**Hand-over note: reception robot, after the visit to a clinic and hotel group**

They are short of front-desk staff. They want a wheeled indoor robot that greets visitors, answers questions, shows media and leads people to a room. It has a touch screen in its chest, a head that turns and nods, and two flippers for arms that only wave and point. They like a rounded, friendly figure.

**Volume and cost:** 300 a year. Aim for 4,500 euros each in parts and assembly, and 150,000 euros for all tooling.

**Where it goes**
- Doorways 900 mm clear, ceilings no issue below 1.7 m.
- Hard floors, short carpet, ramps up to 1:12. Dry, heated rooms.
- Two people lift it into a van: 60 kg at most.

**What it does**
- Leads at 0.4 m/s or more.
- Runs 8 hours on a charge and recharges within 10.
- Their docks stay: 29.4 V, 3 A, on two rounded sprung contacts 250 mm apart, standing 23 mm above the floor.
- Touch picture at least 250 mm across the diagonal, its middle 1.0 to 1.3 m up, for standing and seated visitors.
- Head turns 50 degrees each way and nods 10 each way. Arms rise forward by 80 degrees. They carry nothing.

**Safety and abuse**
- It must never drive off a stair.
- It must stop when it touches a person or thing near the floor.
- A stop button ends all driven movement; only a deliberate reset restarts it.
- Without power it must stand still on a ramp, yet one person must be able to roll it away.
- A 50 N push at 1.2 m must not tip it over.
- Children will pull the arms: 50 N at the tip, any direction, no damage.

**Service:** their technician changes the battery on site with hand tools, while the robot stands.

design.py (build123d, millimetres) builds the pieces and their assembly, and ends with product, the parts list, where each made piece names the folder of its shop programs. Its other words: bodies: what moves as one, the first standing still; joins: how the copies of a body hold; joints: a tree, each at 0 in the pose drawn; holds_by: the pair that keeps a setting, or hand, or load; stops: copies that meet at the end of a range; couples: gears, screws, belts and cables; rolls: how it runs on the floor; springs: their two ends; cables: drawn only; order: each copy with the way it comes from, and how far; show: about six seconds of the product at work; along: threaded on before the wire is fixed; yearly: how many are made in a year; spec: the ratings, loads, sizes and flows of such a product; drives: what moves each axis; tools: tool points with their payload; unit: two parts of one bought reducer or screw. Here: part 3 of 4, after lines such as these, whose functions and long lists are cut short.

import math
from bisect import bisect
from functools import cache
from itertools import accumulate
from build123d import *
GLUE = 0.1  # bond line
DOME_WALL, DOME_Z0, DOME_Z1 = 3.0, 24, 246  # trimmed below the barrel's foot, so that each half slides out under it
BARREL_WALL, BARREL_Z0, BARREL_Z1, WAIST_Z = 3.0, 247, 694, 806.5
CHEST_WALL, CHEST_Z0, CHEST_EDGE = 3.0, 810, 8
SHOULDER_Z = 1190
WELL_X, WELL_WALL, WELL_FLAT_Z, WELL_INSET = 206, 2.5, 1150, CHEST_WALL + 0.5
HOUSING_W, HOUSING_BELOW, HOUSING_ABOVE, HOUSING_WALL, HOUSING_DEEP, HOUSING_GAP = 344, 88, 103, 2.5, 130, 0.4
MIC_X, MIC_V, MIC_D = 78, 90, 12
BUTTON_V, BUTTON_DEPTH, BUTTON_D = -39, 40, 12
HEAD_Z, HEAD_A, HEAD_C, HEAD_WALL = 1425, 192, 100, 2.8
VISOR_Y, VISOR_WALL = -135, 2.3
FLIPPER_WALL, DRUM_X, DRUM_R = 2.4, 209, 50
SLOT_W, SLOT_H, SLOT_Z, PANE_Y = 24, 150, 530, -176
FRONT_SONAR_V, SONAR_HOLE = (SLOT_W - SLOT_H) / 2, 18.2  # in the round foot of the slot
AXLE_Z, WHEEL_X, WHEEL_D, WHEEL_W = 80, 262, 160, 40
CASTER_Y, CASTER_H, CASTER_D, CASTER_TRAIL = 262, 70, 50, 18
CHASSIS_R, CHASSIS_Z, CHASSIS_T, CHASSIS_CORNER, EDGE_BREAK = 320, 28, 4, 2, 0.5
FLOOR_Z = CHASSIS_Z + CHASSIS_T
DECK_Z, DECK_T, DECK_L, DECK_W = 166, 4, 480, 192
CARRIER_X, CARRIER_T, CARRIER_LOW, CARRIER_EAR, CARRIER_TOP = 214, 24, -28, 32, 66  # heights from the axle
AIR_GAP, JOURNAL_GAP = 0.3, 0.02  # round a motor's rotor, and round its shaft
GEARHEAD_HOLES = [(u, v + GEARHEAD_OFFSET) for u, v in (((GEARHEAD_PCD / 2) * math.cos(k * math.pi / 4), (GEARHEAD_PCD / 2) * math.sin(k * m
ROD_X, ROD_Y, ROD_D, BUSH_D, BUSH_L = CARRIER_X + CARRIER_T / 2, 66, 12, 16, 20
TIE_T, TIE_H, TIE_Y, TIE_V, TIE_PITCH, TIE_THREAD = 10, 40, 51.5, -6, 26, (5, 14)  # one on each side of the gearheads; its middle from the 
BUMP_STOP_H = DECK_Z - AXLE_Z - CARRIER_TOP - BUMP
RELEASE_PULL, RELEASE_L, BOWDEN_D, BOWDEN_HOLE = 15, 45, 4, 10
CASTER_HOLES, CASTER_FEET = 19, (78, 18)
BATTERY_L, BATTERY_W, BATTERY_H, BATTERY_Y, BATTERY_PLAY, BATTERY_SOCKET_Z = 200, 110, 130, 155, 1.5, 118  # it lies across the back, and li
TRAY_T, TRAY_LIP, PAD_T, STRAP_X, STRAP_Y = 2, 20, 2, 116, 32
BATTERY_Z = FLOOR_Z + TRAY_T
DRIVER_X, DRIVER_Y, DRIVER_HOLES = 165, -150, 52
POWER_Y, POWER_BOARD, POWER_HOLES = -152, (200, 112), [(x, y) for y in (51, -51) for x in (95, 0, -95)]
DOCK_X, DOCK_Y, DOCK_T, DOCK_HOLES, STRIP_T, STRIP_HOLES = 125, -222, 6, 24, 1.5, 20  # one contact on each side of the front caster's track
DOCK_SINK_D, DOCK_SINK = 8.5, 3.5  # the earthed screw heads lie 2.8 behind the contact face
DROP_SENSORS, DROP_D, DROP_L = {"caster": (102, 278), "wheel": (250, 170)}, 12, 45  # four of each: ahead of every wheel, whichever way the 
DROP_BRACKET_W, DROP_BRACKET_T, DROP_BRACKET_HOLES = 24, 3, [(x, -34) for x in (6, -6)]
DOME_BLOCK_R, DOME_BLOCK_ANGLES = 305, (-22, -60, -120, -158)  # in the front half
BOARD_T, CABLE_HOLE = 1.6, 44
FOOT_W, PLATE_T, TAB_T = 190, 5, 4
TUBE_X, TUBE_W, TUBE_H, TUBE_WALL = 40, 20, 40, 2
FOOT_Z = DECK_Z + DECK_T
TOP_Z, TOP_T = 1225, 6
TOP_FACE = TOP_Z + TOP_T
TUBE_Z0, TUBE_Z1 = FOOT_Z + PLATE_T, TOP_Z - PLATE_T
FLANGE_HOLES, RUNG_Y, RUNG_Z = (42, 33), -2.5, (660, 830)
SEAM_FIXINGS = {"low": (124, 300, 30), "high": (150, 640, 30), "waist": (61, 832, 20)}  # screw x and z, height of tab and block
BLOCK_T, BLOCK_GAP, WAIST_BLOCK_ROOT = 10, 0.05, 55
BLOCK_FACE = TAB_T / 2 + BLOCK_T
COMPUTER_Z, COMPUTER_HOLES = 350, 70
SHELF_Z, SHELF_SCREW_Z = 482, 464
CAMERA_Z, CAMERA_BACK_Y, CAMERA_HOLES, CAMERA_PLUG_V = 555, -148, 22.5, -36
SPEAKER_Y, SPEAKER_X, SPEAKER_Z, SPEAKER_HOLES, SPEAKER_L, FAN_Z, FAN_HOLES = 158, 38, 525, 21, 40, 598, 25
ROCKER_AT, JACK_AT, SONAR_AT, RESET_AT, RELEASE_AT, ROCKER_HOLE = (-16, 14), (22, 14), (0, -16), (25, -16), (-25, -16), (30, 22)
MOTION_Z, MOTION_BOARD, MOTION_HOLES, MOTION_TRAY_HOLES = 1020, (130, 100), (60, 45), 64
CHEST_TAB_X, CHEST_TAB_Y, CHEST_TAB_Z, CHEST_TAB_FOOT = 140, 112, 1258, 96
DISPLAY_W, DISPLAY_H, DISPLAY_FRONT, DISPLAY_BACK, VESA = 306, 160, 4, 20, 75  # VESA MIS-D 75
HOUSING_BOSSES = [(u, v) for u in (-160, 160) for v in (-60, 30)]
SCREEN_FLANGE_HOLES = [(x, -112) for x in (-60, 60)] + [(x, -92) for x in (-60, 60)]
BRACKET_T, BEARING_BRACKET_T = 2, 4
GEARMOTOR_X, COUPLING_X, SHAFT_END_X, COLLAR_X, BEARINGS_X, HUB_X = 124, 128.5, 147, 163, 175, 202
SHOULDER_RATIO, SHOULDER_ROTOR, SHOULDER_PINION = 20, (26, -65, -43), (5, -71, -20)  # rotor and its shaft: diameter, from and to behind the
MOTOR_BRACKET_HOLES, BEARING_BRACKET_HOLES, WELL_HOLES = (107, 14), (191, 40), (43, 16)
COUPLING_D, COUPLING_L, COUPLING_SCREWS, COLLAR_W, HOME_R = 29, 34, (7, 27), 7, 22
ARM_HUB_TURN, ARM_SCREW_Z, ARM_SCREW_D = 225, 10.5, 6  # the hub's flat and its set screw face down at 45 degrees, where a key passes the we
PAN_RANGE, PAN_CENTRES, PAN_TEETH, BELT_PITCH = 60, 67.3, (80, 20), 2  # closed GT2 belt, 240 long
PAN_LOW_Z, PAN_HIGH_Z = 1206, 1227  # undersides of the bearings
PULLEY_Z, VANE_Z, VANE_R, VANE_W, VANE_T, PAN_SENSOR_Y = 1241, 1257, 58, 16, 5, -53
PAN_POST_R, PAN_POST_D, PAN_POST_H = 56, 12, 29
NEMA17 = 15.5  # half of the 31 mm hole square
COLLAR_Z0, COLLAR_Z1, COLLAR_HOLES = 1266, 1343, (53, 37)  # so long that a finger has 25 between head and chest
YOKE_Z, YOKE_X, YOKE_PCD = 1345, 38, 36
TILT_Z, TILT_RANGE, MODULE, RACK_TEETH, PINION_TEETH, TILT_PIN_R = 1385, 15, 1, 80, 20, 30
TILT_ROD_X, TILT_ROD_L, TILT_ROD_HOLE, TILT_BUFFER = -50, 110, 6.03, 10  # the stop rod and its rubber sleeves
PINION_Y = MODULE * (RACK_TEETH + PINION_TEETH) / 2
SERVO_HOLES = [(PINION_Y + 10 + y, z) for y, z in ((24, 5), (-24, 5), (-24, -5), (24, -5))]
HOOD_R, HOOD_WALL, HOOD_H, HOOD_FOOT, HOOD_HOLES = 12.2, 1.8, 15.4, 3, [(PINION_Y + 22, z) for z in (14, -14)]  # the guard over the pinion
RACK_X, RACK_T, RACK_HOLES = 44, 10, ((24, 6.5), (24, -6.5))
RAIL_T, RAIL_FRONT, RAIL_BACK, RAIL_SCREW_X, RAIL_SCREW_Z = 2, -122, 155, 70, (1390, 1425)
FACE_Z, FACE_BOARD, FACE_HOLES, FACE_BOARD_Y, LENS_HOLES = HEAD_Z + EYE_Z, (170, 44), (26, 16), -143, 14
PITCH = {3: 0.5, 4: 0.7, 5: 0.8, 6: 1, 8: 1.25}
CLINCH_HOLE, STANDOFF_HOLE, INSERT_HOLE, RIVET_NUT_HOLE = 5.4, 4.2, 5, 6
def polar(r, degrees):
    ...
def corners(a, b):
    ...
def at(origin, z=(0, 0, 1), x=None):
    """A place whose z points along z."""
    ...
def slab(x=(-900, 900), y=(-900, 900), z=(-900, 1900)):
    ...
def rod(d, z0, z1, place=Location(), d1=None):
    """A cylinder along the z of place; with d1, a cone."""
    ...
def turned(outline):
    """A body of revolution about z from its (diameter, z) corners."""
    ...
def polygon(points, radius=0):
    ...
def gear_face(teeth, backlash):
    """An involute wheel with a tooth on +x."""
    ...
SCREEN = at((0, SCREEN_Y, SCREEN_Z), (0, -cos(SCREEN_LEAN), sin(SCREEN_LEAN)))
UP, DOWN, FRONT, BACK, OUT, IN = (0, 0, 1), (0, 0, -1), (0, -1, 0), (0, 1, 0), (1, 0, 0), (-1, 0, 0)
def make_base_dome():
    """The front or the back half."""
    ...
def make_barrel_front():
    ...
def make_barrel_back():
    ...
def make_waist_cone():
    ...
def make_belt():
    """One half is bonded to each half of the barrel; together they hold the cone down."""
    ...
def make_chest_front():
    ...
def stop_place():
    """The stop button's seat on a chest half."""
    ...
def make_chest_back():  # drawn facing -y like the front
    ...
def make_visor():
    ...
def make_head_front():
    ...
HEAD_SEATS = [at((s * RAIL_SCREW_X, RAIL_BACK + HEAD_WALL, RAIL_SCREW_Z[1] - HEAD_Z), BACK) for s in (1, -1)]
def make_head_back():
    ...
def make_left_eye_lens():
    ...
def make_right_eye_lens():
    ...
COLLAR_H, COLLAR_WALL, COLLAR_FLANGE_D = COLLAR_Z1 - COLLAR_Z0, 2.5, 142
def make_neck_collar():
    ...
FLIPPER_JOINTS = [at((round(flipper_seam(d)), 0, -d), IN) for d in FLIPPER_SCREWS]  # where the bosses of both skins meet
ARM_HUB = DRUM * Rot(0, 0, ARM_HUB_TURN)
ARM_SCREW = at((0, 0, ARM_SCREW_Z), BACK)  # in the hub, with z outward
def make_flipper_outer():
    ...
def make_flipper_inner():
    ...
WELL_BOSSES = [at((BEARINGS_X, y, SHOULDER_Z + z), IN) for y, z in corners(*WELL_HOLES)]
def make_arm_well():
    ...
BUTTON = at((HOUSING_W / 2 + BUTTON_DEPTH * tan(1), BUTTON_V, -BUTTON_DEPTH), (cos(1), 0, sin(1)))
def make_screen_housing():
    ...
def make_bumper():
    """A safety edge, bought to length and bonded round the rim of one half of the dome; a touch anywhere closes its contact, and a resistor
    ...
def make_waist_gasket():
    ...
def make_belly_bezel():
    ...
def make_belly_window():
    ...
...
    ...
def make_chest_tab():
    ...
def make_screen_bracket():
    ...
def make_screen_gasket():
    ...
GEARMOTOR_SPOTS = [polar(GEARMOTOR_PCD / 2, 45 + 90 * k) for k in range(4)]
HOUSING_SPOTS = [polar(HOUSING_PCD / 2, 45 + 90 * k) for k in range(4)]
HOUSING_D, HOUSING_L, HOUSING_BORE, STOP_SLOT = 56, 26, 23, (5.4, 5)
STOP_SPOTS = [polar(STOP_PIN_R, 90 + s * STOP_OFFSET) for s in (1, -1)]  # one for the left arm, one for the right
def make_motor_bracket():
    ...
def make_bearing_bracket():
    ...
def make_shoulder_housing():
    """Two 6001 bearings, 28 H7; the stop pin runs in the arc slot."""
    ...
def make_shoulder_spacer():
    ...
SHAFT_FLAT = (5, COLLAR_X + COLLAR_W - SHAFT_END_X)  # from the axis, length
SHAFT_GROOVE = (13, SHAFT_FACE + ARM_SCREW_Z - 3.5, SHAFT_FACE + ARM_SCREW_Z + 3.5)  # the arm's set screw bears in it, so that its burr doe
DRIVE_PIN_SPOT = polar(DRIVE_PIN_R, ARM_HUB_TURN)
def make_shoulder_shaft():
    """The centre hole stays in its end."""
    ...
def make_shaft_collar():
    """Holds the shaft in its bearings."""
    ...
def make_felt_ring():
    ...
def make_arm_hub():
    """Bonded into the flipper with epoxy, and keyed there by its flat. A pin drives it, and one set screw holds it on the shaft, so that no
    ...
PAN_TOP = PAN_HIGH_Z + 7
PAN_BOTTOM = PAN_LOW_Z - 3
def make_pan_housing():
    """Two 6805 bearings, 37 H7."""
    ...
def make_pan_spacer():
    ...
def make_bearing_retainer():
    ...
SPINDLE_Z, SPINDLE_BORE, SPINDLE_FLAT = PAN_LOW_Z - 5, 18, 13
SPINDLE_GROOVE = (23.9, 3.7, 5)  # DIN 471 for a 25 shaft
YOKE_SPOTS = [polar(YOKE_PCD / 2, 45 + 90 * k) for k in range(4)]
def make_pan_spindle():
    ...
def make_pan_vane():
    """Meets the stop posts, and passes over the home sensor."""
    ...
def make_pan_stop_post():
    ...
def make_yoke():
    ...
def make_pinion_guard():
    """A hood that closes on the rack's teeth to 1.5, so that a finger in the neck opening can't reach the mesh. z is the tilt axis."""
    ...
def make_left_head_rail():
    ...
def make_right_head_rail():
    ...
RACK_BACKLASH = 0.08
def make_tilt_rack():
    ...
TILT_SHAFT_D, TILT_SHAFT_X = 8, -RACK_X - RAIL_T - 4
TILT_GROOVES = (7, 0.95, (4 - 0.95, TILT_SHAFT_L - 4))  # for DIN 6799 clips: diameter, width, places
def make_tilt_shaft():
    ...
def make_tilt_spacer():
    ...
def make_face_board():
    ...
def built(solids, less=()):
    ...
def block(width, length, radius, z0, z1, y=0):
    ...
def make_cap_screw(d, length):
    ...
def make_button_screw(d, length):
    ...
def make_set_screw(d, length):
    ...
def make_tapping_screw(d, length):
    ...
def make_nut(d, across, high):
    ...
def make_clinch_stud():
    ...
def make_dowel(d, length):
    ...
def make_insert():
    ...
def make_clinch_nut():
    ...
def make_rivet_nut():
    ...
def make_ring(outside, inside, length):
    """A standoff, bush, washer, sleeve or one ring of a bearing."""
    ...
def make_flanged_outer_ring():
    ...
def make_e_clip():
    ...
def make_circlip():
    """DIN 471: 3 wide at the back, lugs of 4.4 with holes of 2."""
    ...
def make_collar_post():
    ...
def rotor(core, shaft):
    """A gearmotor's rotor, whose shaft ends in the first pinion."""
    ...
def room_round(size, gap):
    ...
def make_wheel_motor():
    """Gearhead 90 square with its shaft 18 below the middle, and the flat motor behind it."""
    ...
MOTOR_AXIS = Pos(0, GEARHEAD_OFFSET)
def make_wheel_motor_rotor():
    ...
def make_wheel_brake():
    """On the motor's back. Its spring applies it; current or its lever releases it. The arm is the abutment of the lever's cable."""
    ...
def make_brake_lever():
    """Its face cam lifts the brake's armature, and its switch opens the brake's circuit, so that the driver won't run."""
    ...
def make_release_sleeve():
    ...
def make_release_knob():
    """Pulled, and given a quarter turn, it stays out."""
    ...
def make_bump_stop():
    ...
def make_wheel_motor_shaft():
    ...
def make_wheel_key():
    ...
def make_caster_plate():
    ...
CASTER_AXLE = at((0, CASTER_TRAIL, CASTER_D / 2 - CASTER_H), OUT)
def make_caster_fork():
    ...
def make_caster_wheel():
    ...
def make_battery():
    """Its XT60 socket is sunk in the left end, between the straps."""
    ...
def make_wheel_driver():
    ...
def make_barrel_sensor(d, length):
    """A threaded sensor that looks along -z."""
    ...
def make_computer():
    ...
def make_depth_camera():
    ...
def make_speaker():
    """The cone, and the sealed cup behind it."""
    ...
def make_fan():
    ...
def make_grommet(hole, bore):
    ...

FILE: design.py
def make_main_switch():
    """For a 30 x 22 cut-out; a barb on a springy arm at each end."""
    barb = polygon([(14, -14), (14.9, -14), (14.9, -7), (15.5, -2.6), (14.9, -2.6), (14.9, -1), (14, -1)]).face()
    return built([block(33, 25, 1, 0, 2), slab((-13, 13), (-10.9, 10.9), (-20, 0)), slab((-14.9, 14.9), (-10.9, 10.9), (-20, -13)), Pos(0, 0, 1) * Rot(0, 8, 0) * slab((-12, 12), (-9, 9), (0, 4)),
                  *(side * Solid.extrude(Plane.XZ.offset(-5) * barb, (0, -10, 0)) for side in SIDES), *(slab((x - 0.4, x + 0.4), (-3.15, 3.15), (-29, -20)) for x in (-5, 5))])


def make_charging_socket():
    return built([rod(10, 0, 2), rod(8, -8, 0), rod(6.5, -13, -8)], [rod(5.7, -7, 2)])


def make_ultrasonic_sensor():
    return built([rod(22, 0, 2), rod(18, -16, 0)], [rod(15, 1.5, 2)])


def make_stop_button():
    return built([turned([(0, -40), (20, -40), (20, -14), (22, -14), (22, 0), (29, 0), (29, 6), (18, 6), (18, 12), (40, 12), (40, 18), (32, 23), (0, 24)])])


def make_display():
    return built([block(DISPLAY_W, DISPLAY_H, 3, 0, DISPLAY_BACK - DISPLAY_FRONT)], [block(260.4, 132.4, 1, DISPLAY_BACK - DISPLAY_FRONT - 1, 20)] + [rod(4, 0, 8, Pos(*p)) for p in corners(VESA / 2, VESA / 2)])


def make_display_panel():
    return built([block(258, 130, 1, 0, 1)])


def make_microphone():
    return built([rod(MIC_D - GLUE, -7, 0)], [rod(1.2, -1, 0, Pos(*polar(3, 60 * k))) for k in range(6)])


def make_push_button():
    return built([rod(BUTTON_D, -14, 0), rod(BUTTON_D + 3, 0, 1.5), rod(9, 1.5, 3)])


def stepper(z0, z1):
    """The body of a NEMA 17 motor."""
    return [block(42.3, 42.3, 5, z0, z0 + 8), block(42, 42, 9, z0 + 8, z1 - 8), block(42.3, 42.3, 5, z1 - 8, z1)]


def make_shoulder_motor():
    return built([*stepper(-73, -35), rod(42, -35, 0), rod(20, 0, 2)],
                 [rod(8.04, SHOULDER_PINION[2], 2), room_round(SHOULDER_ROTOR, AIR_GAP), room_round(SHOULDER_PINION, JOURNAL_GAP)] + [rod(3, -8, 0, Pos(*p)) for p in GEARMOTOR_SPOTS])


def make_shoulder_motor_rotor():
    return rotor(SHOULDER_ROTOR, SHOULDER_PINION)


def make_shoulder_motor_shaft():
    return built([rod(8, -19.9, 20)], [slab(y=(3.5, 5), z=(5, 21))])


def coupling_half(bore, z0, screw):
    return built([rod(COUPLING_D, z0, z0 + COUPLING_L / 2)], [rod(bore + 0.02, 0, COUPLING_L), rod(4, 0, COUPLING_D, at((0, 0, screw), BACK))])


def make_slip_coupling():
    """The motor's half, with the elastomer star that ratchets over the other half's jaws at the set torque."""
    return coupling_half(8, 0, COUPLING_SCREWS[0])


def make_slip_coupling_hub():
    return coupling_half(12, COUPLING_L / 2, COUPLING_SCREWS[1])


def make_pan_motor():
    return built([*stepper(-40, 0), rod(22, 0, 2)], [rod(5.04, -20, 2)] + [rod(3, -5, 0, Pos(*p)) for p in corners(NEMA17, NEMA17)])


def make_pan_motor_shaft():
    return built([rod(5, -19.9, 24)], [slab(y=(2, 3), z=(5, 25))])


PULLEY_D = [teeth * BELT_PITCH / math.pi - 0.51 for teeth in PAN_TEETH]


def toothed(k):
    return built([rod(PULLEY_D[k], 1, 8)], [rod(1.2, 1, 8, Pos(*polar(PULLEY_D[k] / 2 - 0.15, 360 * n / PAN_TEETH[k]))) for n in range(PAN_TEETH[k])])


def make_spindle_pulley():
    return built([rod(55, 0, 1), toothed(0), rod(55, 8, 9), rod(44, 9, VANE_Z - PULLEY_Z)], [rod(28.03, 0, 20), rod(4, 0, 30, at((0, 0, 12.5), FRONT))])


def make_motor_pulley():
    return built([rod(16, -6, 1), toothed(1), rod(16, 8, 9)], [rod(5.02, -6, 9), rod(3, 0, 10, at((0, 0, -2.5), BACK))])


def make_pan_belt():
    def loop(grow):
        a, b = (d / 2 + grow for d in PULLEY_D)
        lean = math.degrees(math.asin((a - b) / PAN_CENTRES))
        big, small = [Vector(polar(a, t)) for t in (lean, -90, 180 - lean)], [Vector(polar(b, t)) + Vector(0, PAN_CENTRES) for t in (lean, 90, 180 - lean)]
        return Wire([Edge.make_three_point_arc(*big), Edge.make_line(big[2], small[2]), Edge.make_three_point_arc(*small), Edge.make_line(small[0], big[0])])

    return built([Solid.extrude(Face(loop(0.63), [loop(0)]), (0, 0, 6))])


def make_tilt_servo():
    """Standard size: ears on z = 0, output on the z axis."""
    return built([slab((-10, 30), (-10, 10), (-29, 5)), slab((-17.5, 37.5), (-9.5, 9.5), (-2.5, 0)), rod(19, 5, 7.5)],
                 [rod(5.94, -5, 7.5)] + [rod(4.2, -3, 0, Pos(y - PINION_Y, z)) for y, z in SERVO_HOLES])


def make_tilt_servo_output():
    return built([rod(5.9, -4.9, 12.5)], [rod(3, 5, 12.5)])


def make_tilt_pinion():
    return built([Solid.extrude(gear_face(PINION_TEETH, RACK_BACKLASH), (0, 0, 7.5))], [rod(5.9, 0, 4), rod(3.2, 4, 8)])


def make_head_camera():
    return built([block(34, 34, 2, 0, BOARD_T), rod(16, -10, 0), rod(14, -26, -10)], [rod(2.4, 0, 2, Pos(*p)) for p in corners(LENS_HOLES, LENS_HOLES)] + [rod(8, -26, -25)])


# ---------------------------------------------------------------- where everything stands; the robot's left is +x, and comes first
SIDES = [Location(), Rot(0, 0, 180)]
OVER = Rot(180, 0, 0)


def both(*places):
    return [side * place for side in SIDES for place in places]


def on(spots, z, way=UP):
    return [at((x, y, z), way) for x, y in spots]


def axle(x):
    return at((x, 0, AXLE_Z), OUT)


def shoulder(x):
    return at((x, 0, SHOULDER_Z), OUT)


def tilt(x):
    return at((x, 0, TILT_Z), OUT)


def tabs(level):
    return both(at((TUBE_X + TUBE_W / 2, TAB_T / 2, SEAM_FIXINGS[level][1]), FRONT))


def blocks(y, z):
    """Left and right in the front half, then in the back half."""
    return both(at((0, -y, z), FRONT), at((0, -y - BLOCK_T, z), BACK, IN))


def bracket_places(holes, z, way):
    return both(*on([(holes[0], s * holes[1]) for s in (1, -1)], z, way))


ARM, HEAD = Pos(0, 0, SHOULDER_Z), Pos(0, 0, HEAD_Z)
CASTERS = [side * Pos(0, CASTER_Y, CASTER_H) for side in SIDES[::-1]]

STRAPS = [(0, BATTERY_Y - STRAP_Y), (0, BATTERY_Y + STRAP_Y)]
STRIP_SPOTS, STRIP_Z = [(x, y + v) for x, y in DOCKS for _, v in STRIP_STUDS], CHASSIS_Z - DOCK_T - STRIP_T
POWER = Pos(0, POWER_Y, CHASSIS_Z + 12) * Rot(0, 0, 180)
FRONT_SONAR, RESET, RELEASE = at((0, PANE_Y, SLOT_Z + FRONT_SONAR_V), FRONT), PANEL * Pos(*RESET_AT), PANEL * Pos(*RELEASE_AT)
DROP_SEATS = [Pos(0, 0, FLOOR_Z) * place * DROP_SEAT for place in DROP_BRACKETS]
COMPUTER = at((0, -TUBE_H / 2, COMPUTER_Z), FRONT)
TRAY = at((0, TUBE_H / 2, MOTION_Z), BACK, IN)
MOTION = TRAY * Pos(0, 0, 8)
RIVET_NUTS = [at((x, s * TUBE_H / 2, z), (0, s, 0)) for x in (TUBE_X, -TUBE_X) for s, heights in ((-1, TUBE_HOLES[:3]), (1, TUBE_HOLES[2:])) for z in heights]
STOP = SIDES[1] * stop_place()
SHOULDER_BEARINGS = both(shoulder(BEARINGS_X + HOUSING_BORE - 8), shoulder(BEARINGS_X))
SERVO = tilt(YOKE_X - 3) * Pos(PINION_Y, 0)
RAIL_SEATS = [at((s * RAIL_SCREW_X, RAIL_FRONT, z), BACK) for s in (1, -1) for z in RAIL_SCREW_Z]
LENS = at((0, VISOR_Y + HEAD_WALL + 6, FACE_Z), BACK)
FACE_PLACE = at((0, FACE_BOARD_Y, FACE_Z), FRONT)

PLACES = {
    # chassis
    "Chassis plate": [Pos(0, 0, CHASSIS_Z)],
    "Guide rod": on(ROD_SPOTS, FLOOR_Z),
    "Rod screw": on(ROD_SPOTS, CHASSIS_Z, DOWN) + on(ROD_SPOTS, FOOT_Z),
    "Buffer": on(ROD_SPOTS, FLOOR_Z),
    "Suspension spring": on(ROD_SPOTS, AXLE_Z + CARRIER_EAR),
    "Deck post": on(POST_SPOTS, FLOOR_Z),
    "Post screw": on(POST_SPOTS, CHASSIS_Z, DOWN),
    "Deck": [Pos(0, 0, DECK_Z)],
    "Bump stop": both(Pos(ROD_X, 0, DECK_Z - BUMP_STOP_H)),
    "Caster bracket": [Pos(0, s * CASTER_Y, FLOOR_Z) for s in (-1, 1)],
    "Caster bracket screw": on(CASTER_SPOTS, FLOOR_Z + CASTER_FOLD[2]),
    "Caster plate": CASTERS,
    "Caster fork": CASTERS,
    "Caster wheel": [p * CASTER_AXLE for p in CASTERS],
    "Caster screw": [p * q for p in CASTERS for q in on(corners(CASTER_HOLES, CASTER_HOLES), -2.5, DOWN)],
    # wheel drives
    "Wheel carrier": both(axle(CARRIER_X)),
    "Guide bush": both(*[Pos(ROD_X, s * ROD_Y, AXLE_Z + z) for s in (1, -1) for z in (CARRIER_LOW, CARRIER_EAR - BUSH_L)]),
    "Wheel motor": both(axle(CARRIER_X)),
    "Wheel motor rotor": both(axle(CARRIER_X) * MOTOR_AXIS),
    "Wheel motor shaft": both(axle(CARRIER_X)),
    "Wheel brake": both(axle(CARRIER_X)),
    "Brake lever": both(axle(CARRIER_X)),
    "Tie bar": both(Pos(0, TIE_Y, AXLE_Z + TIE_V)),
    "Tie bar screw": both(*[axle(CARRIER_X + CARRIER_T - TIE_SINK) * Pos(*p) for p in TIE_HOLES]),
    "Gearhead screw": both(*[axle(CARRIER_X + CARRIER_T - CARRIER_SINK) * Pos(*p) for p in GEARHEAD_HOLES]),
    "Wheel key": both(axle(CARRIER_X + 11) * Pos(4.5, 0)),
    "Wheel hub": both(axle(WHEEL_X)),
    "Tyre": both(axle(WHEEL_X)),
    "Wheel washer": both(axle(WHEEL_X + HUB_WEB_Z)),
    "Wheel screw with thread lock": both(axle(WHEEL_X + HUB_WEB_Z + 2)),
    # supply
    "Battery tray": [Pos(0, BATTERY_Y, FLOOR_Z)],
    "Battery": [Pos(0, BATTERY_Y, BATTERY_Z)],
    "Battery strap": on(STRAPS, BATTERY_Z),
    "Battery pad": on(STRAPS, BATTERY_Z + BATTERY_H - 1),
    "Strap screw": on(STRAP_SPOTS, BATTERY_Z + STRAP_FOLD[2]),
    "Wheel driver": on([(DRIVER_X, DRIVER_Y), (-DRIVER_X, DRIVER_Y)], FLOOR_Z),
    "Driver screw with thread lock": on(DRIVER_SPOTS, FLOOR_Z + 3),
    "Power board standoff": on(POWER_SPOTS, CHASSIS_Z),
    "Power board": [POWER],
    "Power board screw": [POWER * p for p in on(POWER_HOLES, BOARD_T)],
    "Dock carrier": on(DOCKS, CHASSIS_Z - DOCK_T),
    "Charging strip": on(DOCKS, STRIP_Z),
    "Strip stud": on(STRIP_SPOTS, STRIP_Z),
    "Strip nut": on(STRIP_SPOTS, CHASSIS_Z),
    "Dock screw": on(DOCK_SPOTS, CHASSIS_Z - DOCK_T + DOCK_SINK, DOWN),
    "Sensor bracket": [Pos(0, 0, FLOOR_Z) * place for place in DROP_BRACKETS],
    "Sensor bracket screw": on(DROP_BRACKET_SPOTS, FLOOR_Z + DROP_BRACKET_T),
    "Drop sensor": [seat * Pos(0, 0, -DROP_L / 2) for seat in DROP_SEATS] + on(DROP_SPOTS, DOME_Z0 + 1),
    "Drop sensor nut": [seat * way * Pos(0, 0, DROP_BRACKET_T / 2) for seat in DROP_SEATS for way in (Location(), OVER)] + on(DROP_SPOTS, FLOOR_Z),
    # dome
    "Base dome": SIDES,
    "Dome block": both(*[Pos(0, 0, FLOOR_Z) * Rot(0, 0, a) for a in DOME_BLOCK_ANGLES]),
    "Dome insert": on(DOME_SPOTS, FLOOR_Z, DOWN),
    "Dome screw": on(DOME_SPOTS, CHASSIS_Z, DOWN),
    "Bumper": SIDES,
    # frame
    "Frame foot": [Pos(0, 0, FOOT_Z)],
    "Frame tube": both(Pos(TUBE_X, 0, TUBE_Z0)),
    "Frame flange": [Pos(0, 0, TUBE_Z1)],
    "Low tab": tabs("low"),
    "High tab": tabs("high"),
    "Waist tab": tabs("waist"),
    "Frame rung": [at((0, RUNG_Y, z), FRONT) for z in RUNG_Z],
    "Rivet nut": RIVET_NUTS,
    "Foot screw": on(POST_SPOTS, TUBE_Z0),
    "Grommet": [Pos(0, 0, DECK_Z)],
    "Release grommet": on(BOWDEN_SPOTS, DECK_Z),
    "Computer": [COMPUTER],
    "Computer screw": [COMPUTER * p for p in on(corners(TUBE_X, COMPUTER_HOLES), 2)],
    "Camera bracket": [Location()],
    "Depth camera": [at((0, CAMERA_BACK_Y, CAMERA_Z), FRONT)],
    "Depth camera screw": [at((0, CAMERA_BACK_Y + 2, CAMERA_Z + s * CAMERA_HOLES), BACK) for s in (1, -1)],
    "Speaker bracket": [Location()],
    "Speaker": [at((s * SPEAKER_X, SPEAKER_Y, SPEAKER_Z), FRONT) for s in (1, -1)],
    "Speaker screw": [at((x, SPEAKER_Y - 2, z), FRONT) for x, z in SPEAKER_SPOTS],
    "Fan": [at((0, SPEAKER_Y, FAN_Z), FRONT)],
    "Fan screw": [at((x, SPEAKER_Y - 15, z), FRONT) for x, z in FAN_SPOTS],
    "Shelf screw": [at((x, s * (TUBE_H / 2 + fold[2]), SHELF_SCREW_Z), (0, s, 0)) for s, fold in ((-1, CAMERA_FOLD), (1, SPEAKER_FOLD)) for x in (TUBE_X, -TUBE_X)],
    "Board tray": [TRAY],
    "Tray screw": [TRAY * p for p in on(corners(TUBE_X, MOTION_TRAY_HOLES), 2)],
    "Motion board standoff": [TRAY * p for p in on(corners(*MOTION_HOLES), 0)],
    "Motion board": [MOTION],
    "Motion board screw": [MOTION * p for p in on(corners(*MOTION_HOLES), BOARD_T)],
    # barrel
    "Barrel front": [Location()],
    "Barrel back": [Location()],
    "Low block": blocks(TAB_T / 2, SEAM_FIXINGS["low"][1]),
    "High block": blocks(TAB_T / 2, SEAM_FIXINGS["high"][1]),
    "Waist block A": blocks(TAB_T / 2, SEAM_FIXINGS["waist"][1])[::2],
    "Waist block B": blocks(TAB_T / 2, SEAM_FIXINGS["waist"][1])[1::2],
    "Top block": blocks(CHEST_TAB_Y, CHEST_TAB_Z),
    "Seam insert": [at((s * x, -TAB_T / 2, z), BACK) for x, z, _ in SEAM_FIXINGS.values() for s in (1, -1)],
    "Seam screw": [at((s * x, BLOCK_FACE, z), BACK) for x, z, _ in SEAM_FIXINGS.values() for s in (1, -1)],
    "Belly bezel": [Location()],
    "Belly window": [at((0, PANE_Y + 2, SLOT_Z), FRONT)],
    "Service panel": [Location()],
    "Main switch": [PANEL * Pos(*ROCKER_AT)],
    "Charging socket": [PANEL * Pos(*JACK_AT)],
    "Socket nut": [PANEL * Pos(*JACK_AT, -2.5) * OVER],
    "Reset button": [RESET],
    "Reset button nut": [RESET * Pos(0, 0, -2.5) * OVER],
    "Release sleeve": [RELEASE],
    "Release knob": [RELEASE],
    "Release nut": [RELEASE * Pos(0, 0, -2.5) * OVER],
    "Ultrasonic sensor": [FRONT_SONAR, PANEL * Pos(*SONAR_AT)],
    "Waist cone": [Location()],
    "Belt": SIDES,
    "Waist gasket": [Pos(0, 0, WAIST_Z)],
    # chest
    "Top plate": [Pos(0, 0, TOP_Z)],
    "Top plate screw": on(corners(*FLANGE_HOLES), TOP_FACE),
    "Chest tab": both(*[Pos(s * CHEST_TAB_X, -CHEST_TAB_Y, TOP_FACE) for s in (1, -1)]),
    "Chest tab screw": on(CHEST_TAB_SPOTS, TOP_FACE + 2),
    "Chest tab nut": [at((-s * CHEST_TAB_X, CHEST_TAB_Y - 2, CHEST_TAB_Z), FRONT) for s in (1, -1)],
    "Chest front": [Location()],
    "Chest insert": [at((s * CHEST_TAB_X, -CHEST_TAB_Y, CHEST_TAB_Z), BACK) for s in (1, -1)],
    "Chest front screw": [at((s * CHEST_TAB_X, 2 - CHEST_TAB_Y, CHEST_TAB_Z), BACK) for s in (1, -1)],
    "Chest back": SIDES[1:],
    "Chest back screw": [at((s * CHEST_TAB_X, CHEST_TAB_Y + BLOCK_T, CHEST_TAB_Z), BACK) for s in (1, -1)],
    "Stop button": [STOP],
    "Stop button nut": [STOP * Pos(0, 0, -CHEST_WALL - 0.1) * OVER],
    "Screen bracket": [Location()],
    "Screen bracket screw": on(SCREEN_FLANGE_HOLES, TOP_FACE + 2),
    "Display": [SCREEN * Pos(0, 0, -DISPLAY_BACK)],
    "Display panel": [SCREEN * Pos(0, 0, -DISPLAY_FRONT - 1)],
    "Display screw": [SCREEN * p for p in on(corners(VESA / 2, VESA / 2), -DISPLAY_BACK - 2, DOWN)],
    "Screen housing": [SCREEN],
    "Screen gasket": [SCREEN * Pos(0, 0, -DISPLAY_FRONT - 1)],
    "Housing insert": [SCREEN * p for p in on(HOUSING_BOSSES, -DISPLAY_BACK, DOWN)],
    "Screen housing screw": [SCREEN * p for p in on(HOUSING_BOSSES, -DISPLAY_BACK - 2, DOWN)],
    "Microphone": [SCREEN * Pos(s * MIC_X, MIC_V) for s in (1, -1)],
    "Talk button": [SCREEN * BUTTON],
    "Talk button nut": [SCREEN * BUTTON * Pos(0, 0, -HOUSING_WALL) * OVER],
    # shoulders
    "Bearing bracket": both(ARM),
    "Motor bracket": both(ARM),
    "Motor bracket nut": bracket_places(MOTOR_BRACKET_HOLES, TOP_Z - BRACKET_T, DOWN),
    "Bearing bracket screw": bracket_places(BEARING_BRACKET_HOLES, TOP_FACE, UP),
    "Motor bracket screw": bracket_places(MOTOR_BRACKET_HOLES, TOP_FACE, UP),
    "Shoulder housing": both(shoulder(BEARINGS_X)),
    "Shoulder bearing outer": SHOULDER_BEARINGS,
    "Shoulder bearing inner": SHOULDER_BEARINGS,
    "Shoulder spacer": both(shoulder(BEARINGS_X + 8)),
    "Shoulder housing screw": both(*[shoulder(BEARINGS_X - BEARING_BRACKET_T) * Pos(*p) * OVER for p in HOUSING_SPOTS]),
    "Arm well": SIDES,
    "Well insert": both(*WELL_BOSSES),
    "Well screw": both(*[p * Pos(0, 0, BEARING_BRACKET_T) for p in WELL_BOSSES]),
    "Felt ring": both(shoulder(WELL_X)),
    "Shoulder shaft": both(shoulder(SHAFT_END_X)),
    "Shoulder stop pin": [side * shoulder(DRUM_X - 12) * Pos(*p) for side, p in zip(SIDES, STOP_SPOTS)],
    "Drive pin": both(shoulder(HUB_X) * Pos(*DRIVE_PIN_SPOT)),
    "Shaft collar": both(shoulder(COLLAR_X)),
    "Shaft collar screw": both(Pos(COLLAR_SCREW_X, 0, SHOULDER_Z + SHAFT_FLAT[0] + 6)),
    "Flag screw with thread lock": both(Pos(FLAG_X, 0, SHOULDER_Z + SHAFT_FLAT[0] + 12)),
    "Shoulder motor": both(shoulder(GEARMOTOR_X)),
    "Shoulder motor rotor": both(shoulder(GEARMOTOR_X)),
    "Shoulder motor shaft": both(shoulder(GEARMOTOR_X)),
    "Shoulder motor screw": both(*[shoulder(GEARMOTOR_X + BRACKET_T) * Pos(*p) for p in GEARMOTOR_SPOTS]),
    "Slip coupling": both(shoulder(COUPLING_X)),
    "Slip coupling hub": both(shoulder(COUPLING_X)),
    "Coupling screw": both(Pos(MOTOR_SCREW_X, 0, SHOULDER_Z + 3.5 + 8)),
    "Home sensor": both(Pos(FLAG_X, 0, SHOULDER_Z + HOME_R)) + [at((0, PAN_SENSOR_Y, VANE_Z - 1), DOWN)],
    "Home sensor nut": on(SENSOR_SPOTS, TOP_FACE),
    "Flipper inner": both(ARM),
    "Flipper outer": both(ARM),
    "Arm hub": both(ARM * ARM_HUB),
    "Arm screw": both(ARM * ARM_HUB * ARM_SCREW * Pos(0, 0, SHAFT_GROOVE[0] / 2 + 12)),
    "Flipper screw": both(*[ARM * p * Pos(0, 0, 0.4) for p in FLIPPER_JOINTS]),
    # neck
    "Pan housing": [Pos(0, 0, PAN_BOTTOM)],
    "Pan bearing outer": [Pos(0, 0, PAN_LOW_Z), Pos(0, 0, PAN_HIGH_Z)],
    "Pan bearing inner": [Pos(0, 0, PAN_LOW_Z), Pos(0, 0, PAN_HIGH_Z)],
    "Pan spacer": [Pos(0, 0, PAN_LOW_Z + 7)],
    "Bearing retainer": [Pos(0, 0, PAN_TOP)],
    "Pan housing screw": on(PAN_SPOTS, PAN_TOP + 2),
    "Pan spindle": [Pos(0, 0, SPINDLE_Z)],
    "Circlip": [Pos(0, 0, SPINDLE_Z + SPINDLE_GROOVE[1])],
    "Pan vane": [Pos(0, 0, VANE_Z)],
    "Spindle pulley": [Pos(0, 0, PULLEY_Z)],
    "Spindle pulley screw": [at((0, -SPINDLE_FLAT - 8, PULLEY_Z + 12.5), FRONT)],
    "Pan stop post": on(PAN_POST_SPOTS, TOP_FACE),
    "Pan stop screw": on(PAN_POST_SPOTS, TOP_FACE + PAN_POST_H),
    "Pan motor": [Pos(0, PAN_CENTRES, TOP_Z)],
    "Pan motor shaft": [Pos(0, PAN_CENTRES, TOP_Z)],
    "Pan motor screw": on(PAN_MOTOR_SPOTS, TOP_FACE),
    "Motor pulley": [Pos(0, PAN_CENTRES, PULLEY_Z)],
    "Motor pulley screw": [at((0, PAN_CENTRES + 8, PULLEY_Z - 2.5), BACK)],
    "Pan belt": [Pos(0, 0, PULLEY_Z + 1.5)],
    "Collar post": on(corners(*COLLAR_HOLES), TOP_FACE),
    "Neck collar": [Pos(0, 0, COLLAR_Z0)],
    "Collar screw": on(corners(*COLLAR_HOLES), COLLAR_Z0 + COLLAR_WALL),
    "Yoke": [Pos(0, 0, YOKE_Z)],
    "Yoke screw with thread lock": on(YOKE_SPOTS, YOKE_Z + 3),
    "Tilt bearing outer": both(tilt(YOKE_X - 4)),
    "Tilt bearing inner": both(tilt(YOKE_X - 4)),
    "Tilt stop pin": [tilt(TILT_ROD_X) * Pos(-TILT_PIN_R, 0)],
    "Tilt buffer": [tilt(TILT_ROD_X + x) * Pos(-TILT_PIN_R, 0) for x in (TILT_ROD_L - TILT_BUFFER - 1, 1)],
    "Tilt servo": [SERVO],
    "Tilt servo output": [SERVO],
    "Servo screw": [tilt(YOKE_X - 5.5) * Pos(*p) * OVER for p in SERVO_HOLES],
    "Tilt pinion": [SERVO * Pos(0, 0, 8.5) * Rot(0, 0, 180 / PINION_TEETH)],
    "Pinion screw": [SERVO * Pos(0, 0, 16)],
    "Pinion guard": [tilt(YOKE_X)],
    "Guard screw": [tilt(YOKE_X + HOOD_FOOT) * Pos(*p) for p in HOOD_HOLES],
    # head
    "Tilt shaft": [tilt(TILT_SHAFT_X)],
    "Tilt spacer": both(tilt(YOKE_X + 1)),
    "Tilt clip": [tilt(TILT_SHAFT_X + z + 0.025) for z in TILT_GROOVES[2]],
    "Tilt rack": [tilt(RACK_X)],
    "Rack screw with thread lock": [tilt(RACK_X + RACK_T + RAIL_T) * Pos(*p) for p in RACK_HOLES],
    "Left head rail": [Pos(0, 0, TILT_Z)],
    "Right head rail": [Pos(0, 0, TILT_Z)],
    "Rail nut": [HEAD * p * Pos(0, 0, -HEAD_WALL - RAIL_T) * OVER for p in HEAD_SEATS],
    "Head front": [HEAD],
    "Head insert": RAIL_SEATS,
    "Rail screw": [p * Pos(0, 0, RAIL_T) for p in RAIL_SEATS],
    "Head camera": [LENS],
    "Head camera screw": [LENS * Pos(s * LENS_HOLES, -s * LENS_HOLES, BOARD_T) for s in (1, -1)],
    "Face board": [FACE_PLACE],
    "Face board screw": [FACE_PLACE * p for p in on(corners(*FACE_HOLES), BOARD_T)],
    "Visor": [HEAD],
    "Left eye lens": [HEAD],
    "Right eye lens": [HEAD],
    "Head back": [HEAD],
    "Head screw": [HEAD * p for p in HEAD_SEATS],
}


def placed(name, piece):
    return [place * piece for place in PLACES[name]]


if __name__ == "__main__":
    assembly = Compound(children=[
        *placed("Chassis plate", make_chassis_plate()),  # Chassis plate
        *placed("Guide rod", make_guide_rod()),  # Guide rod
        *placed("Rod screw", make_button_screw(6, 16)),  # Rod screw
        *placed("Buffer", make_buffer()),  # Buffer
        *placed("Suspension spring", make_suspension_spring()),  # Suspension spring
        *placed("Deck post", make_deck_post()),  # Deck post
        *placed("Post screw", make_button_screw(8, 20)),  # Post screw
        *placed("Deck", make_deck()),  # Deck
        *placed("Bump stop", make_bump_stop()),  # Bump stop
        *placed("Caster bracket", make_caster_bracket()),  # Caster bracket
        *placed("Caster bracket screw", make_button_screw(4, 8)),  # Caster bracket screw
        *placed("Caster plate", make_caster_plate()),  # Caster plate
        *placed("Caster fork", make_caster_fork()),  # Caster fork
        *placed("Caster wheel", make_caster_wheel()),  # Caster wheel
        *placed("Caster screw", make_button_screw(4, 8)),  # Caster screw
        *placed("Wheel carrier", make_wheel_carrier()),  # Wheel carrier
        *placed("Guide bush", make_ring(BUSH_D + 0.04, ROD_D + 0.08, BUSH_L)),  # Guide bush
        *placed("Wheel motor", make_wheel_motor()),  # Wheel motor
        *placed("Wheel motor rotor", make_wheel_motor_rotor()),  # Wheel motor rotor
        *placed("Wheel motor shaft", make_wheel_motor_shaft()),  # Wheel motor shaft
        *placed("Wheel brake", make_wheel_brake()),  # Wheel brake
        *placed("Brake lever", make_brake_lever()),  # Brake lever
        *placed("Tie bar", make_tie_bar()),  # Tie bar
        *placed("Tie bar screw", make_cap_screw(5, 30)),  # Tie bar screw
        *placed("Gearhead screw", make_cap_screw(6, 25)),  # Gearhead screw
        *placed("Wheel key", make_wheel_key()),  # Wheel key
        *placed("Wheel hub", make_wheel_hub()),  # Wheel hub
        *placed("Tyre", make_tyre()),  # Tyre
        *placed("Wheel washer", make_ring(25, 5.3, 2)),  # Wheel washer
        *placed("Wheel screw with thread lock", make_cap_screw(5, 12)),  # Wheel screw with thread lock
        *placed("Battery tray", make_battery_tray()),  # Battery tray
        *placed("Battery", make_battery()),  # Battery
        *placed("Battery strap", make_battery_strap()),  # Battery strap
        *placed("Battery pad", make_battery_pad()),  # Battery pad
        *placed("Strap screw", make_button_screw(4, 8)),  # Strap screw
        *placed("Wheel driver", make_wheel_driver()),  # Wheel driver
        *placed("Driver screw with thread lock", make_button_screw(4, 8)),  # Driver screw with thread lock
        *placed("Power board standoff", make_ring(STANDOFF_HOLE, 3, 12)),  # Power board standoff
        *placed("Power board", make_power_board()),  # Power board
        *placed("Power board screw", make_cap_screw(3, 6)),  # Power board screw
        *placed("Dock carrier", make_dock_carrier()),  # Dock carrier
        *placed("Charging strip", make_charging_strip()),  # Charging strip
        *placed("Strip stud", make_clinch_stud()),  # Strip stud
        *placed("Strip nut", make_nut(3, 5.5, 2.4)),  # Strip nut
        *placed("Dock screw", make_button_screw(4, 6)),  # Dock screw
        *placed("Sensor bracket", make_sensor_bracket()),  # Sensor bracket
        *placed("Sensor bracket screw", make_button_screw(4, 6)),  # Sensor bracket screw
        *placed("Drop sensor", make_barrel_sensor(DROP_D, DROP_L)),  # Drop sensor
        *placed("Drop sensor nut", make_nut(12, 18, 6)),  # Drop sensor nut
        *placed("Base dome", make_base_dome()),  # Base dome
        *placed("Dome block", make_dome_block()),  # Dome block
        *placed("Dome insert", make_insert()),  # Dome insert
        *placed("Dome screw", make_button_screw(4, 12)),  # Dome screw
        *placed("Bumper", make_bumper()),  # Bumper
        *placed("Frame foot", make_frame_foot()),  # Frame foot
        *placed("Frame tube", make_frame_tube()),  # Frame tube
        *placed("Frame flange", make_frame_flange()),  # Frame flange
        *placed("Low tab", make_low_tab()),  # Low tab
        *placed("High tab", make_high_tab()),  # High tab
        *placed("Waist tab", make_waist_tab()),  # Waist tab
        *placed("Frame rung", make_frame_rung()),  # Frame rung
        *placed("Rivet nut", make_rivet_nut()),  # Rivet nut
        *placed("Foot screw", make_cap_screw(8, 25)),  # Foot screw
        *placed("Grommet", make_grommet(CABLE_HOLE, 38)),  # Grommet
        *placed("Release grommet", make_grommet(BOWDEN_HOLE, 6)),  # Release grommet
        *placed("Computer", make_computer()),  # Computer
        *placed("Computer screw", make_button_screw(4, 12)),  # Computer screw
        *placed("Camera bracket", make_camera_bracket()),  # Camera bracket
        *placed("Depth camera", make_depth_camera()),  # Depth camera
        *placed("Depth camera screw", make_cap_screw(3, 6)),  # Depth camera screw
        *placed("Speaker bracket", make_speaker_bracket()),  # Speaker bracket
        *placed("Speaker", make_speaker()),  # Speaker
        *placed("Speaker screw", make_cap_screw(3, 6)),  # Speaker screw
        *placed("Fan", make_fan()),  # Fan
        *placed("Fan screw", make_cap_screw(3, 20)),  # Fan screw
        *placed("Shelf screw", make_button_screw(4, 12)),  # Shelf screw
        *placed("Board tray", make_board_tray()),  # Board tray
        *placed("Tray screw", make_button_screw(4, 12)),  # Tray screw
        *placed("Motion board standoff", make_ring(STANDOFF_HOLE, 3, 8)),  # Motion board standoff
        *placed("Motion board", make_motion_board()),  # Motion board
        *placed("Motion board screw", make_cap_screw(3, 6)),  # Motion board screw
        *placed("Barrel front", make_barrel_front()),  # Barrel front
        *placed("Barrel back", make_barrel_back()),  # Barrel back
        *placed("Low block", make_low_block()),  # Low block
        *placed("High block", make_high_block()),  # High block
        *placed("Waist block A", make_waist_block_a()),  # Waist block A
        *placed("Waist block B", make_waist_block_b()),  # Waist block B
        *placed("Top block", make_top_block()),  # Top block
        *placed("Seam insert", make_insert()),  # Seam insert
        *placed("Seam screw", make_cap_screw(4, 20)),  # Seam screw
        *placed("Belly bezel", make_belly_bezel()),  # Belly bezel
        *placed("Belly window", make_belly_window()),  # Belly window
        *placed("Service panel", make_service_panel()),  # Service panel
        *placed("Main switch", make_main_switch()),  # Main switch
        *placed("Charging socket", make_charging_socket()),  # Charging socket
        *placed("Socket nut", make_nut(8, 13, 4)),  # Socket nut
        *placed("Reset button", make_push_button()),  # Reset button
        *placed("Reset button nut", make_nut(12, 14, 2)),  # Reset button nut
        *placed("Release sleeve", make_release_sleeve()),  # Release sleeve
        *placed("Release knob", make_release_knob()),  # Release knob
        *placed("Release nut", make_nut(12, 14, 2)),  # Release nut
        *placed("Ultrasonic sensor", make_ultrasonic_sensor()),  # Ultrasonic sensor

        *placed("Waist cone", make_waist_cone()),  # Waist cone
        *placed("Belt", make_belt()),  # Belt
        *placed("Waist gasket", make_waist_gasket()),  # Waist gasket
        *placed("Top plate", make_top_plate()),  # Top plate
        *placed("Top plate screw", make_cap_screw(5, 12)),  # Top plate screw
        *placed("Chest tab", make_chest_tab()),  # Chest tab
        *placed("Chest tab screw", make_button_screw(4, 8)),  # Chest tab screw
        *placed("Chest tab nut", make_clinch_nut()),  # Chest tab nut
        *placed("Chest front", make_chest_front()),  # Chest front
        *placed("Chest insert", make_insert()),  # Chest insert
        *placed("Chest front screw", make_button_screw(4, 8)),  # Chest front screw
        *placed("Chest back", make_chest_back()),  # Chest back
        *placed("Chest back screw", make_cap_screw(4, 16)),  # Chest back screw
        *placed("Stop button", make_stop_button()),  # Stop button
        *placed("Stop button nut", make_nut(22, 27, 4)),  # Stop button nut
        *placed("Screen bracket", make_screen_bracket()),  # Screen bracket
        *placed("Screen bracket screw", make_button_screw(4, 8)),  # Screen bracket screw
        *placed("Display", make_display()),  # Display
        *placed("Display panel", make_display_panel()),  # Display panel
        *placed("Display screw", make_button_screw(4, 8)),  # Display screw
        *placed("Screen housing", make_screen_housing()),  # Screen housing
        *placed("Screen gasket", make_screen_gasket()),  # Screen gasket
        *placed("Housing insert", make_insert()),  # Housing insert
        *placed("Screen housing screw", make_button_screw(4, 8)),  # Screen housing screw
        *placed("Microphone", make_microphone()),  # Microphone
        *placed("Talk button", make_push_button()),  # Talk button
        *placed("Talk button nut", make_nut(12, 14, 2)),  # Talk button nut
        *placed("Bearing bracket", make_bearing_bracket()),  # Bearing bracket
        *placed("Motor bracket", make_motor_bracket()),  # Motor bracket
        *placed("Motor bracket nut", make_clinch_nut()),  # Motor bracket nut
        *placed("Bearing bracket screw", make_button_screw(4, 10)),  # Bearing bracket screw
        *placed("Motor bracket screw", make_button_screw(4, 12)),  # Motor bracket screw
        *placed("Shoulder housing", make_shoulder_housing()),  # Shoulder housing
        *placed("Shoulder bearing outer", make_ring(28, 17.6, 8)),  # Shoulder bearing outer
        *placed("Shoulder bearing inner", make_ring(17.1, 12, 8)),  # Shoulder bearing inner
        *placed("Shoulder spacer", make_shoulder_spacer()),  # Shoulder spacer
        *placed("Shoulder housing screw", make_cap_screw(3, 10)),  # Shoulder housing screw
        *placed("Arm well", make_arm_well()),  # Arm well
        *placed("Well insert", make_insert()),  # Well insert
        *placed("Well screw", make_button_screw(4, 10)),  # Well screw
        *placed("Felt ring", make_felt_ring()),  # Felt ring
        *placed("Shoulder shaft", make_shoulder_shaft()),  # Shoulder shaft
        *placed("Shoulder stop pin", make_dowel(5.01, 12)),  # Shoulder stop pin
        *placed("Drive pin", make_dowel(5.01, 12)),  # Drive pin
        *placed("Shaft collar", make_shaft_collar()),  # Shaft collar
        *placed("Shaft collar screw", make_set_screw(4, 6)),  # Shaft collar screw
        *placed("Flag screw with thread lock", make_cap_screw(4, 12)),  # Flag screw with thread lock
        *placed("Shoulder motor", make_shoulder_motor()),  # Shoulder motor
        *placed("Shoulder motor rotor", make_shoulder_motor_rotor()),  # Shoulder motor rotor
        *placed("Shoulder motor shaft", make_shoulder_motor_shaft()),  # Shoulder motor shaft
        *placed("Shoulder motor screw", make_button_screw(3, 8)),  # Shoulder motor screw
        *placed("Slip coupling", make_slip_coupling()),  # Slip coupling
        *placed("Slip coupling hub", make_slip_coupling_hub()),  # Slip coupling hub
        *placed("Coupling screw", make_set_screw(4, 8)),  # Coupling screw
        *placed("Home sensor", make_barrel_sensor(8, 45)),  # Home sensor
        *placed("Home sensor nut", make_nut(8, 13, 4)),  # Home sensor nut
        *placed("Flipper inner", make_flipper_inner()),  # Flipper inner
        *placed("Flipper outer", make_flipper_outer()),  # Flipper outer
        *placed("Arm hub", make_arm_hub()),  # Arm hub
        *placed("Arm screw", make_set_screw(ARM_SCREW_D, 12)),  # Arm screw
        *placed("Flipper screw", make_tapping_screw(2.9, 9.5)),  # Flipper screw
        *placed("Pan housing", make_pan_housing()),  # Pan housing
        *placed("Pan bearing outer", make_ring(37, 29.3, 7)),  # Pan bearing outer
        *placed("Pan bearing inner", make_ring(28.8, 25, 7)),  # Pan bearing inner
        *placed("Pan spacer", make_pan_spacer()),  # Pan spacer
        *placed("Bearing retainer", make_bearing_retainer()),  # Bearing retainer
        *placed("Pan housing screw", make_cap_screw(3, 10)),  # Pan housing screw
        *placed("Pan spindle", make_pan_spindle()),  # Pan spindle
        *placed("Circlip", make_circlip()),  # Circlip
        *placed("Pan vane", make_pan_vane()),  # Pan vane
        *placed("Spindle pulley", make_spindle_pulley()),  # Spindle pulley
        *placed("Spindle pulley screw", make_set_screw(4, 8)),  # Spindle pulley screw
        *placed("Pan stop post", make_pan_stop_post()),  # Pan stop post
        *placed("Pan stop screw", make_button_screw(6, 35)),  # Pan stop screw
        *placed("Pan motor", make_pan_motor()),  # Pan motor
        *placed("Pan motor shaft", make_pan_motor_shaft()),  # Pan motor shaft
        *placed("Pan motor screw", make_cap_screw(3, 10)),  # Pan motor screw
        *placed("Motor pulley", make_motor_pulley()),  # Motor pulley
        *placed("Motor pulley screw", make_set_screw(3, 6)),  # Motor pulley screw
        *placed("Pan belt", make_pan_belt()),  # Pan belt
        *placed("Collar post", make_collar_post()),  # Collar post
        *placed("Neck collar", make_neck_collar()),  # Neck collar
        *placed("Collar screw", make_button_screw(4, 8)),  # Collar screw
        *placed("Yoke", make_yoke()),  # Yoke
        *placed("Yoke screw with thread lock", make_button_screw(4, 10)),  # Yoke screw with thread lock
        *placed("Tilt bearing outer", make_flanged_outer_ring()),  # Tilt bearing outer
        *placed("Tilt bearing inner", make_ring(10.6, 8, 5)),  # Tilt bearing inner
        *placed("Tilt stop pin", make_dowel(6, TILT_ROD_L)),  # Tilt stop pin
        *placed("Tilt buffer", make_ring(TILT_BUFFER, 5.8, TILT_BUFFER)),  # Tilt buffer
        *placed("Tilt servo", make_tilt_servo()),  # Tilt servo
        *placed("Tilt servo output", make_tilt_servo_output()),  # Tilt servo output
        *placed("Servo screw", make_cap_screw(3, 6)),  # Servo screw
        *placed("Tilt pinion", make_tilt_pinion()),  # Tilt pinion
        *placed("Pinion screw", make_button_screw(3, 8)),  # Pinion screw
        *placed("Pinion guard", make_pinion_guard()),  # Pinion guard
        *placed("Guard screw", make_cap_screw(3, 6)),  # Guard screw
        *placed("Tilt shaft", make_tilt_shaft()),  # Tilt shaft
        *placed("Tilt spacer", make_tilt_spacer()),  # Tilt spacer
        *placed("Tilt clip", make_e_clip()),  # Tilt clip
        *placed("Tilt rack", make_tilt_rack()),  # Tilt rack
        *placed("Rack screw with thread lock", make_button_screw(4, 10)),  # Rack screw with thread lock
        *placed("Left head rail", make_left_head_rail()),  # Left head rail
        *placed("Right head rail", make_right_head_rail()),  # Right head rail
        *placed("Rail nut", make_clinch_nut()),  # Rail nut
        *placed("Head front", make_head_front()),  # Head front
        *placed("Head insert", make_insert()),  # Head insert
        *placed("Rail screw", make_button_screw(4, 8)),  # Rail screw
        *placed("Head camera", make_head_camera()),  # Head camera
        *placed("Head camera screw", make_tapping_screw(2.2, 6.5)),  # Head camera screw
        *placed("Face board", make_face_board()),  # Face board
        *placed("Face board screw", make_tapping_screw(2.9, 9.5)),  # Face board screw
        *placed("Visor", make_visor()),  # Visor
        *placed("Left eye lens", make_left_eye_lens()),  # Left eye lens
        *placed("Right eye lens", make_right_eye_lens()),  # Right eye lens
        *placed("Head back", make_head_back()),  # Head back
        *placed("Head screw", make_button_screw(4, 8)),  # Head screw
    ])


# ---------------------------------------------------------------- the product
def made(folder, material, finish, **more):
    return {"folder": folder, "material": material, "finish": finish, **more}


def unit(name, finish, material, grams, threads=None, **more):
    return {"bought": name, "finish": finish, "material": material, "grams": grams, **({"threads": threads} if threads else {}), **more}


def holes(d, spots, z0, z1, pitch=None):
    return [{"male": False, "d": d, "pitch": pitch or PITCH[d], "from": [x, y, z0], "to": [x, y, z1]} for x, y in spots]


def stud(d, pitch, z0, z1):
    return [{"male": True, "d": d, "pitch": pitch, "from": [0, 0, z0], "to": [0, 0, z1]}]


def cross_thread(r, z):
    """For a set screw of the slip coupling."""
    return [{"male": False, "d": 4, "pitch": PITCH[4], "from": [0, r, z], "to": [0, COUPLING_D / 2, z]}]


def every(*names):
    return [f"{name}-{k + 1}" for name in names for k in range(len(PLACES[name]))]


def half(k, *names):
    """The copies on the left (0) or right (1); for casters, front and rear."""
    return [copy for name in names for n in [len(PLACES[name]) // 2] for copy in every(name)[k * n:(k + 1) * n]]


def joined(many, few, kind):
    """Each of many joined to its share of few; either is a piece's name or a list of copies."""
    many, few = (every(v) if isinstance(v, str) else v for v in (many, few))
    return [[copy, few[k * len(few) // len(many)], kind] for k, copy in enumerate(many)]


def put(copies, way=None, travel=40):
    return {"put": [copies] if isinstance(copies, str) else copies, **({"from": list(way), "travel": travel} if way else {})}


def along_z(copies, travel=30, way=1):
    """Steps for screws, inserts and the like, each of which comes in along its own axis."""
    steps = {}
    for copy in every(copies) if isinstance(copies, str) else copies:
        name, _, k = copy.rpartition("-")
        steps.setdefault(tuple(round(way * v, 5) + 0.0 for v in Plane(PLACES[name][int(k) - 1]).z_dir), []).append(copy)
    return [put(same, axis, travel) for axis, same in steps.items()]


def group(name, steps, way, travel):
    return [{"group": name, "steps": steps}, put("@" + name, way, travel)]


CASTER = "swivel caster, 50 mm wheel, 70 high, 40 kg"
WHEEL_MOTOR = "brushless motor 24 V 60 W, 3000 rpm, 0.191 N m, with gearbox 50:1, Hall sensors and spring-applied brake 0.2 N m with hand release"
RELEASE_CONTROL = "twist-lock pull control M12, 15 stroke, with two Bowden cables"
DOWEL = "hardened dowel pin ISO 8734 5 m6 x 12"
PANEL_NUT = "panel nut M12 x 1"
SLIP_COUPLING = "ratcheting elastomer slip coupling 29 x 34, bores 8 and 12, set to 4.5 N m"
SHOULDER_MOTOR = "NEMA 17 stepper motor 0.42 N m 1.2 A with planetary gearbox 20:1"
PAN_MOTOR = "NEMA 17 stepper motor 0.42 N m 1.2 A"
TILT_SERVO = "metal-geared servo 5 V, 20 kg cm, with potentiometer"
TILT_BEARING = "flanged ball bearing F688ZZ 8 x 16 x 5"
DISPLAY = "touch display, picture 258 x 130, 12 V 8 W, VESA 75"
BARREL_BLOCKS, CHEST_BLOCKS = ("Low block", "High block"), ("Waist block A", "Waist block B", "Top block")
HANDS, ENDS, OUTWARD, INWARD = ("left", "right"), ("front", "rear"), (OUT, IN), (IN, OUT)


def wheel_drive(k):
    out, inward, mine = OUTWARD[k], INWARD[k], lambda *names: half(k, *names)
    return group(f"{HANDS[k]} wheel drive", [
        put(mine("Wheel carrier")), put(mine("Guide bush")[::2], DOWN, 25), put(mine("Guide bush")[1::2], UP, 25),
        put(mine("Wheel motor", "Wheel motor rotor", "Wheel motor shaft", "Wheel brake", "Brake lever"), inward, 45), *along_z(mine("Gearhead screw"), 40),
        {"put": mine("Wheel key"), "path": [[0, 3.2 - 6.4 * k, 0], [35 * out[0], 0, 0]]}], out, 165)


def wheel(k):
    out, mine = OUTWARD[k], lambda *names: half(k, *names)
    return [*group(f"{HANDS[k]} wheel", [put(mine("Wheel hub")), put(mine("Tyre"), out, 45)], out, 40), put(mine("Wheel washer"), out, 35), *along_z(mine("Wheel screw with thread lock"), 45)]


def sensor_unit(k):
    return group(f"caster sensor {k + 1}", [put(every("Sensor bracket")[k]), *along_z([every("Drop sensor")[k]], 30), *along_z(every("Drop sensor nut")[2 * k:2 * k + 2], 25)], UP, 15)


def caster_unit(k):
    return group(f"{ENDS[k]} caster", [put(half(k, "Caster bracket")), put(half(k, "Caster plate", "Caster fork", "Caster wheel"), DOWN, 50), *along_z(half(k, "Caster screw"), 45)], UP, 60)


def dock_unit(k):
    mine = lambda *names: half(k, *names)
    return group(f"{HANDS[k]} dock contact", [
        put(mine("Charging strip")), put(mine("Strip stud"), DOWN, 14), put(mine("Dock carrier"), UP, 14), *along_z(mine("Strip nut"), 10)], DOWN, 12)


def dome_half(k):
    blocks = [step for block, insert in zip(half(k, "Dome block"), half(k, "Dome insert")) for step in group(block.lower(), [put(block), *along_z([insert], 10)], DOWN, 40)]
    return group(f"{ENDS[k]} dome", [put(half(k, "Base dome")), *blocks, put(half(k, "Bumper"), (FRONT, BACK)[k], 335)], (FRONT, BACK)[k], 335)


def over_the_caster(*copies):
    return {"put": list(copies), "path": [[0, 0, 50], [0, 240, 0]]}


def shoulder_unit(k):
    out, inward, mine = OUTWARD[k], INWARD[k], lambda *names: half(k, *names)
    bearings = list(zip(mine("Shoulder bearing outer"), mine("Shoulder bearing inner")))
    return [
        # The shaft is pressed into the first bearing over a tube that backs its inner ring through the open housing.
        # Shaft and housing then stand in one nest, and a flat sleeve presses both rings of the second bearing home.
        *group(f"{HANDS[k]} shoulder bearings", [
            put(mine("Shoulder housing")), put(list(bearings[0]), inward, 30),
            *group(f"{HANDS[k]} shoulder shaft", [put(mine("Shoulder shaft")), put(mine("Shoulder stop pin", "Drive pin"), out, 15)], out, 60),
            put(mine("Shoulder spacer"), inward, 46), put(list(bearings[1]), inward, 40),
            put(mine("Bearing bracket"), inward, 55), *along_z(mine("Shoulder housing screw"), 15),
            *group(f"{HANDS[k]} well", [put(mine("Arm well")), *along_z(mine("Well insert"), 12), put(mine("Felt ring"), out, 35)], out, 60), *along_z(mine("Well screw"), 15)], out, 60),
        *along_z(mine("Bearing bracket screw"), 15),
        put(mine("Shaft collar"), inward, 32), put(mine("Shaft collar screw"), UP, 40),
        {"group": f"{HANDS[k]} shoulder drive", "steps": [
            put(mine("Motor bracket")), *along_z(mine("Motor bracket nut"), 8), put(mine("Shoulder motor", "Shoulder motor rotor", "Shoulder motor shaft"), inward, 50), *along_z(mine("Shoulder motor screw"), 15),
            put(mine("Slip coupling", "Slip coupling hub"), out, 18), put(mine("Coupling screw", "Flag screw with thread lock"), UP, 12)]},
        {"put": [f"@{HANDS[k]} shoulder drive"], "path": [[17 * inward[0], 0, 0], [0, 0, -70]]},
        *along_z(mine("Motor bracket screw"), 15)]  # the flag screw is tightened through the sensor's hole


def flipper_unit(k):
    out, mine = OUTWARD[k], lambda *names: half(k, *names)
    return [*group(f"{HANDS[k]} flipper", [put(mine("Flipper inner")), put(mine("Arm hub"), out, 45), put(mine("Flipper outer"), out, 40), *along_z(mine("Flipper screw"), 35)], out, 30),
            *along_z(mine("Arm screw"), 50)]


def shell_blocks(k, *names):
    """The blocks of the front (0) or back (1) halves go in from the open side."""
    return [put(half(k, *names), (BACK, FRONT)[k], 150)]


ORDER = [
    put("Chassis plate-1"), put(every("Power board standoff"), DOWN, 14),
    put(every("Deck post", "Buffer"), UP, 10), *along_z("Post screw", 22),
    *caster_unit(0), *caster_unit(1), *along_z("Caster bracket screw", 50),
    *dock_unit(0), *dock_unit(1), *along_z("Dock screw", 12),
    *[step for k in range(4) for step in sensor_unit(k)], *along_z("Sensor bracket screw", 15), put(every("Drop sensor")[4:], UP, 15), *along_z(every("Drop sensor nut")[8:], 45),
    # The rods come in the axle's bushes, which set their spacing while the screws at both ends are tightened.
    *group("axle", [put(every("Tie bar")), *wheel_drive(0), *wheel_drive(1), *along_z("Tie bar screw", 35), *wheel(0), *wheel(1), put(every("Guide rod"), UP, 120)], UP, 160),
    *along_z(every("Rod screw")[:4], 22), put(every("Suspension spring"), UP, 60),
    put(every("Wheel driver"), UP, 20), *along_z("Driver screw with thread lock"), put("Power board-1", UP, 20), *along_z("Power board screw"),
    # Nuts on two long studs, screwed into the posts for the while, draw the deck down against the springs.
    *group("deck", [put("Deck-1"), put(every("Bump stop"), DOWN, 10)], UP, 20),
    *along_z(every("Rod screw")[4:], 20),
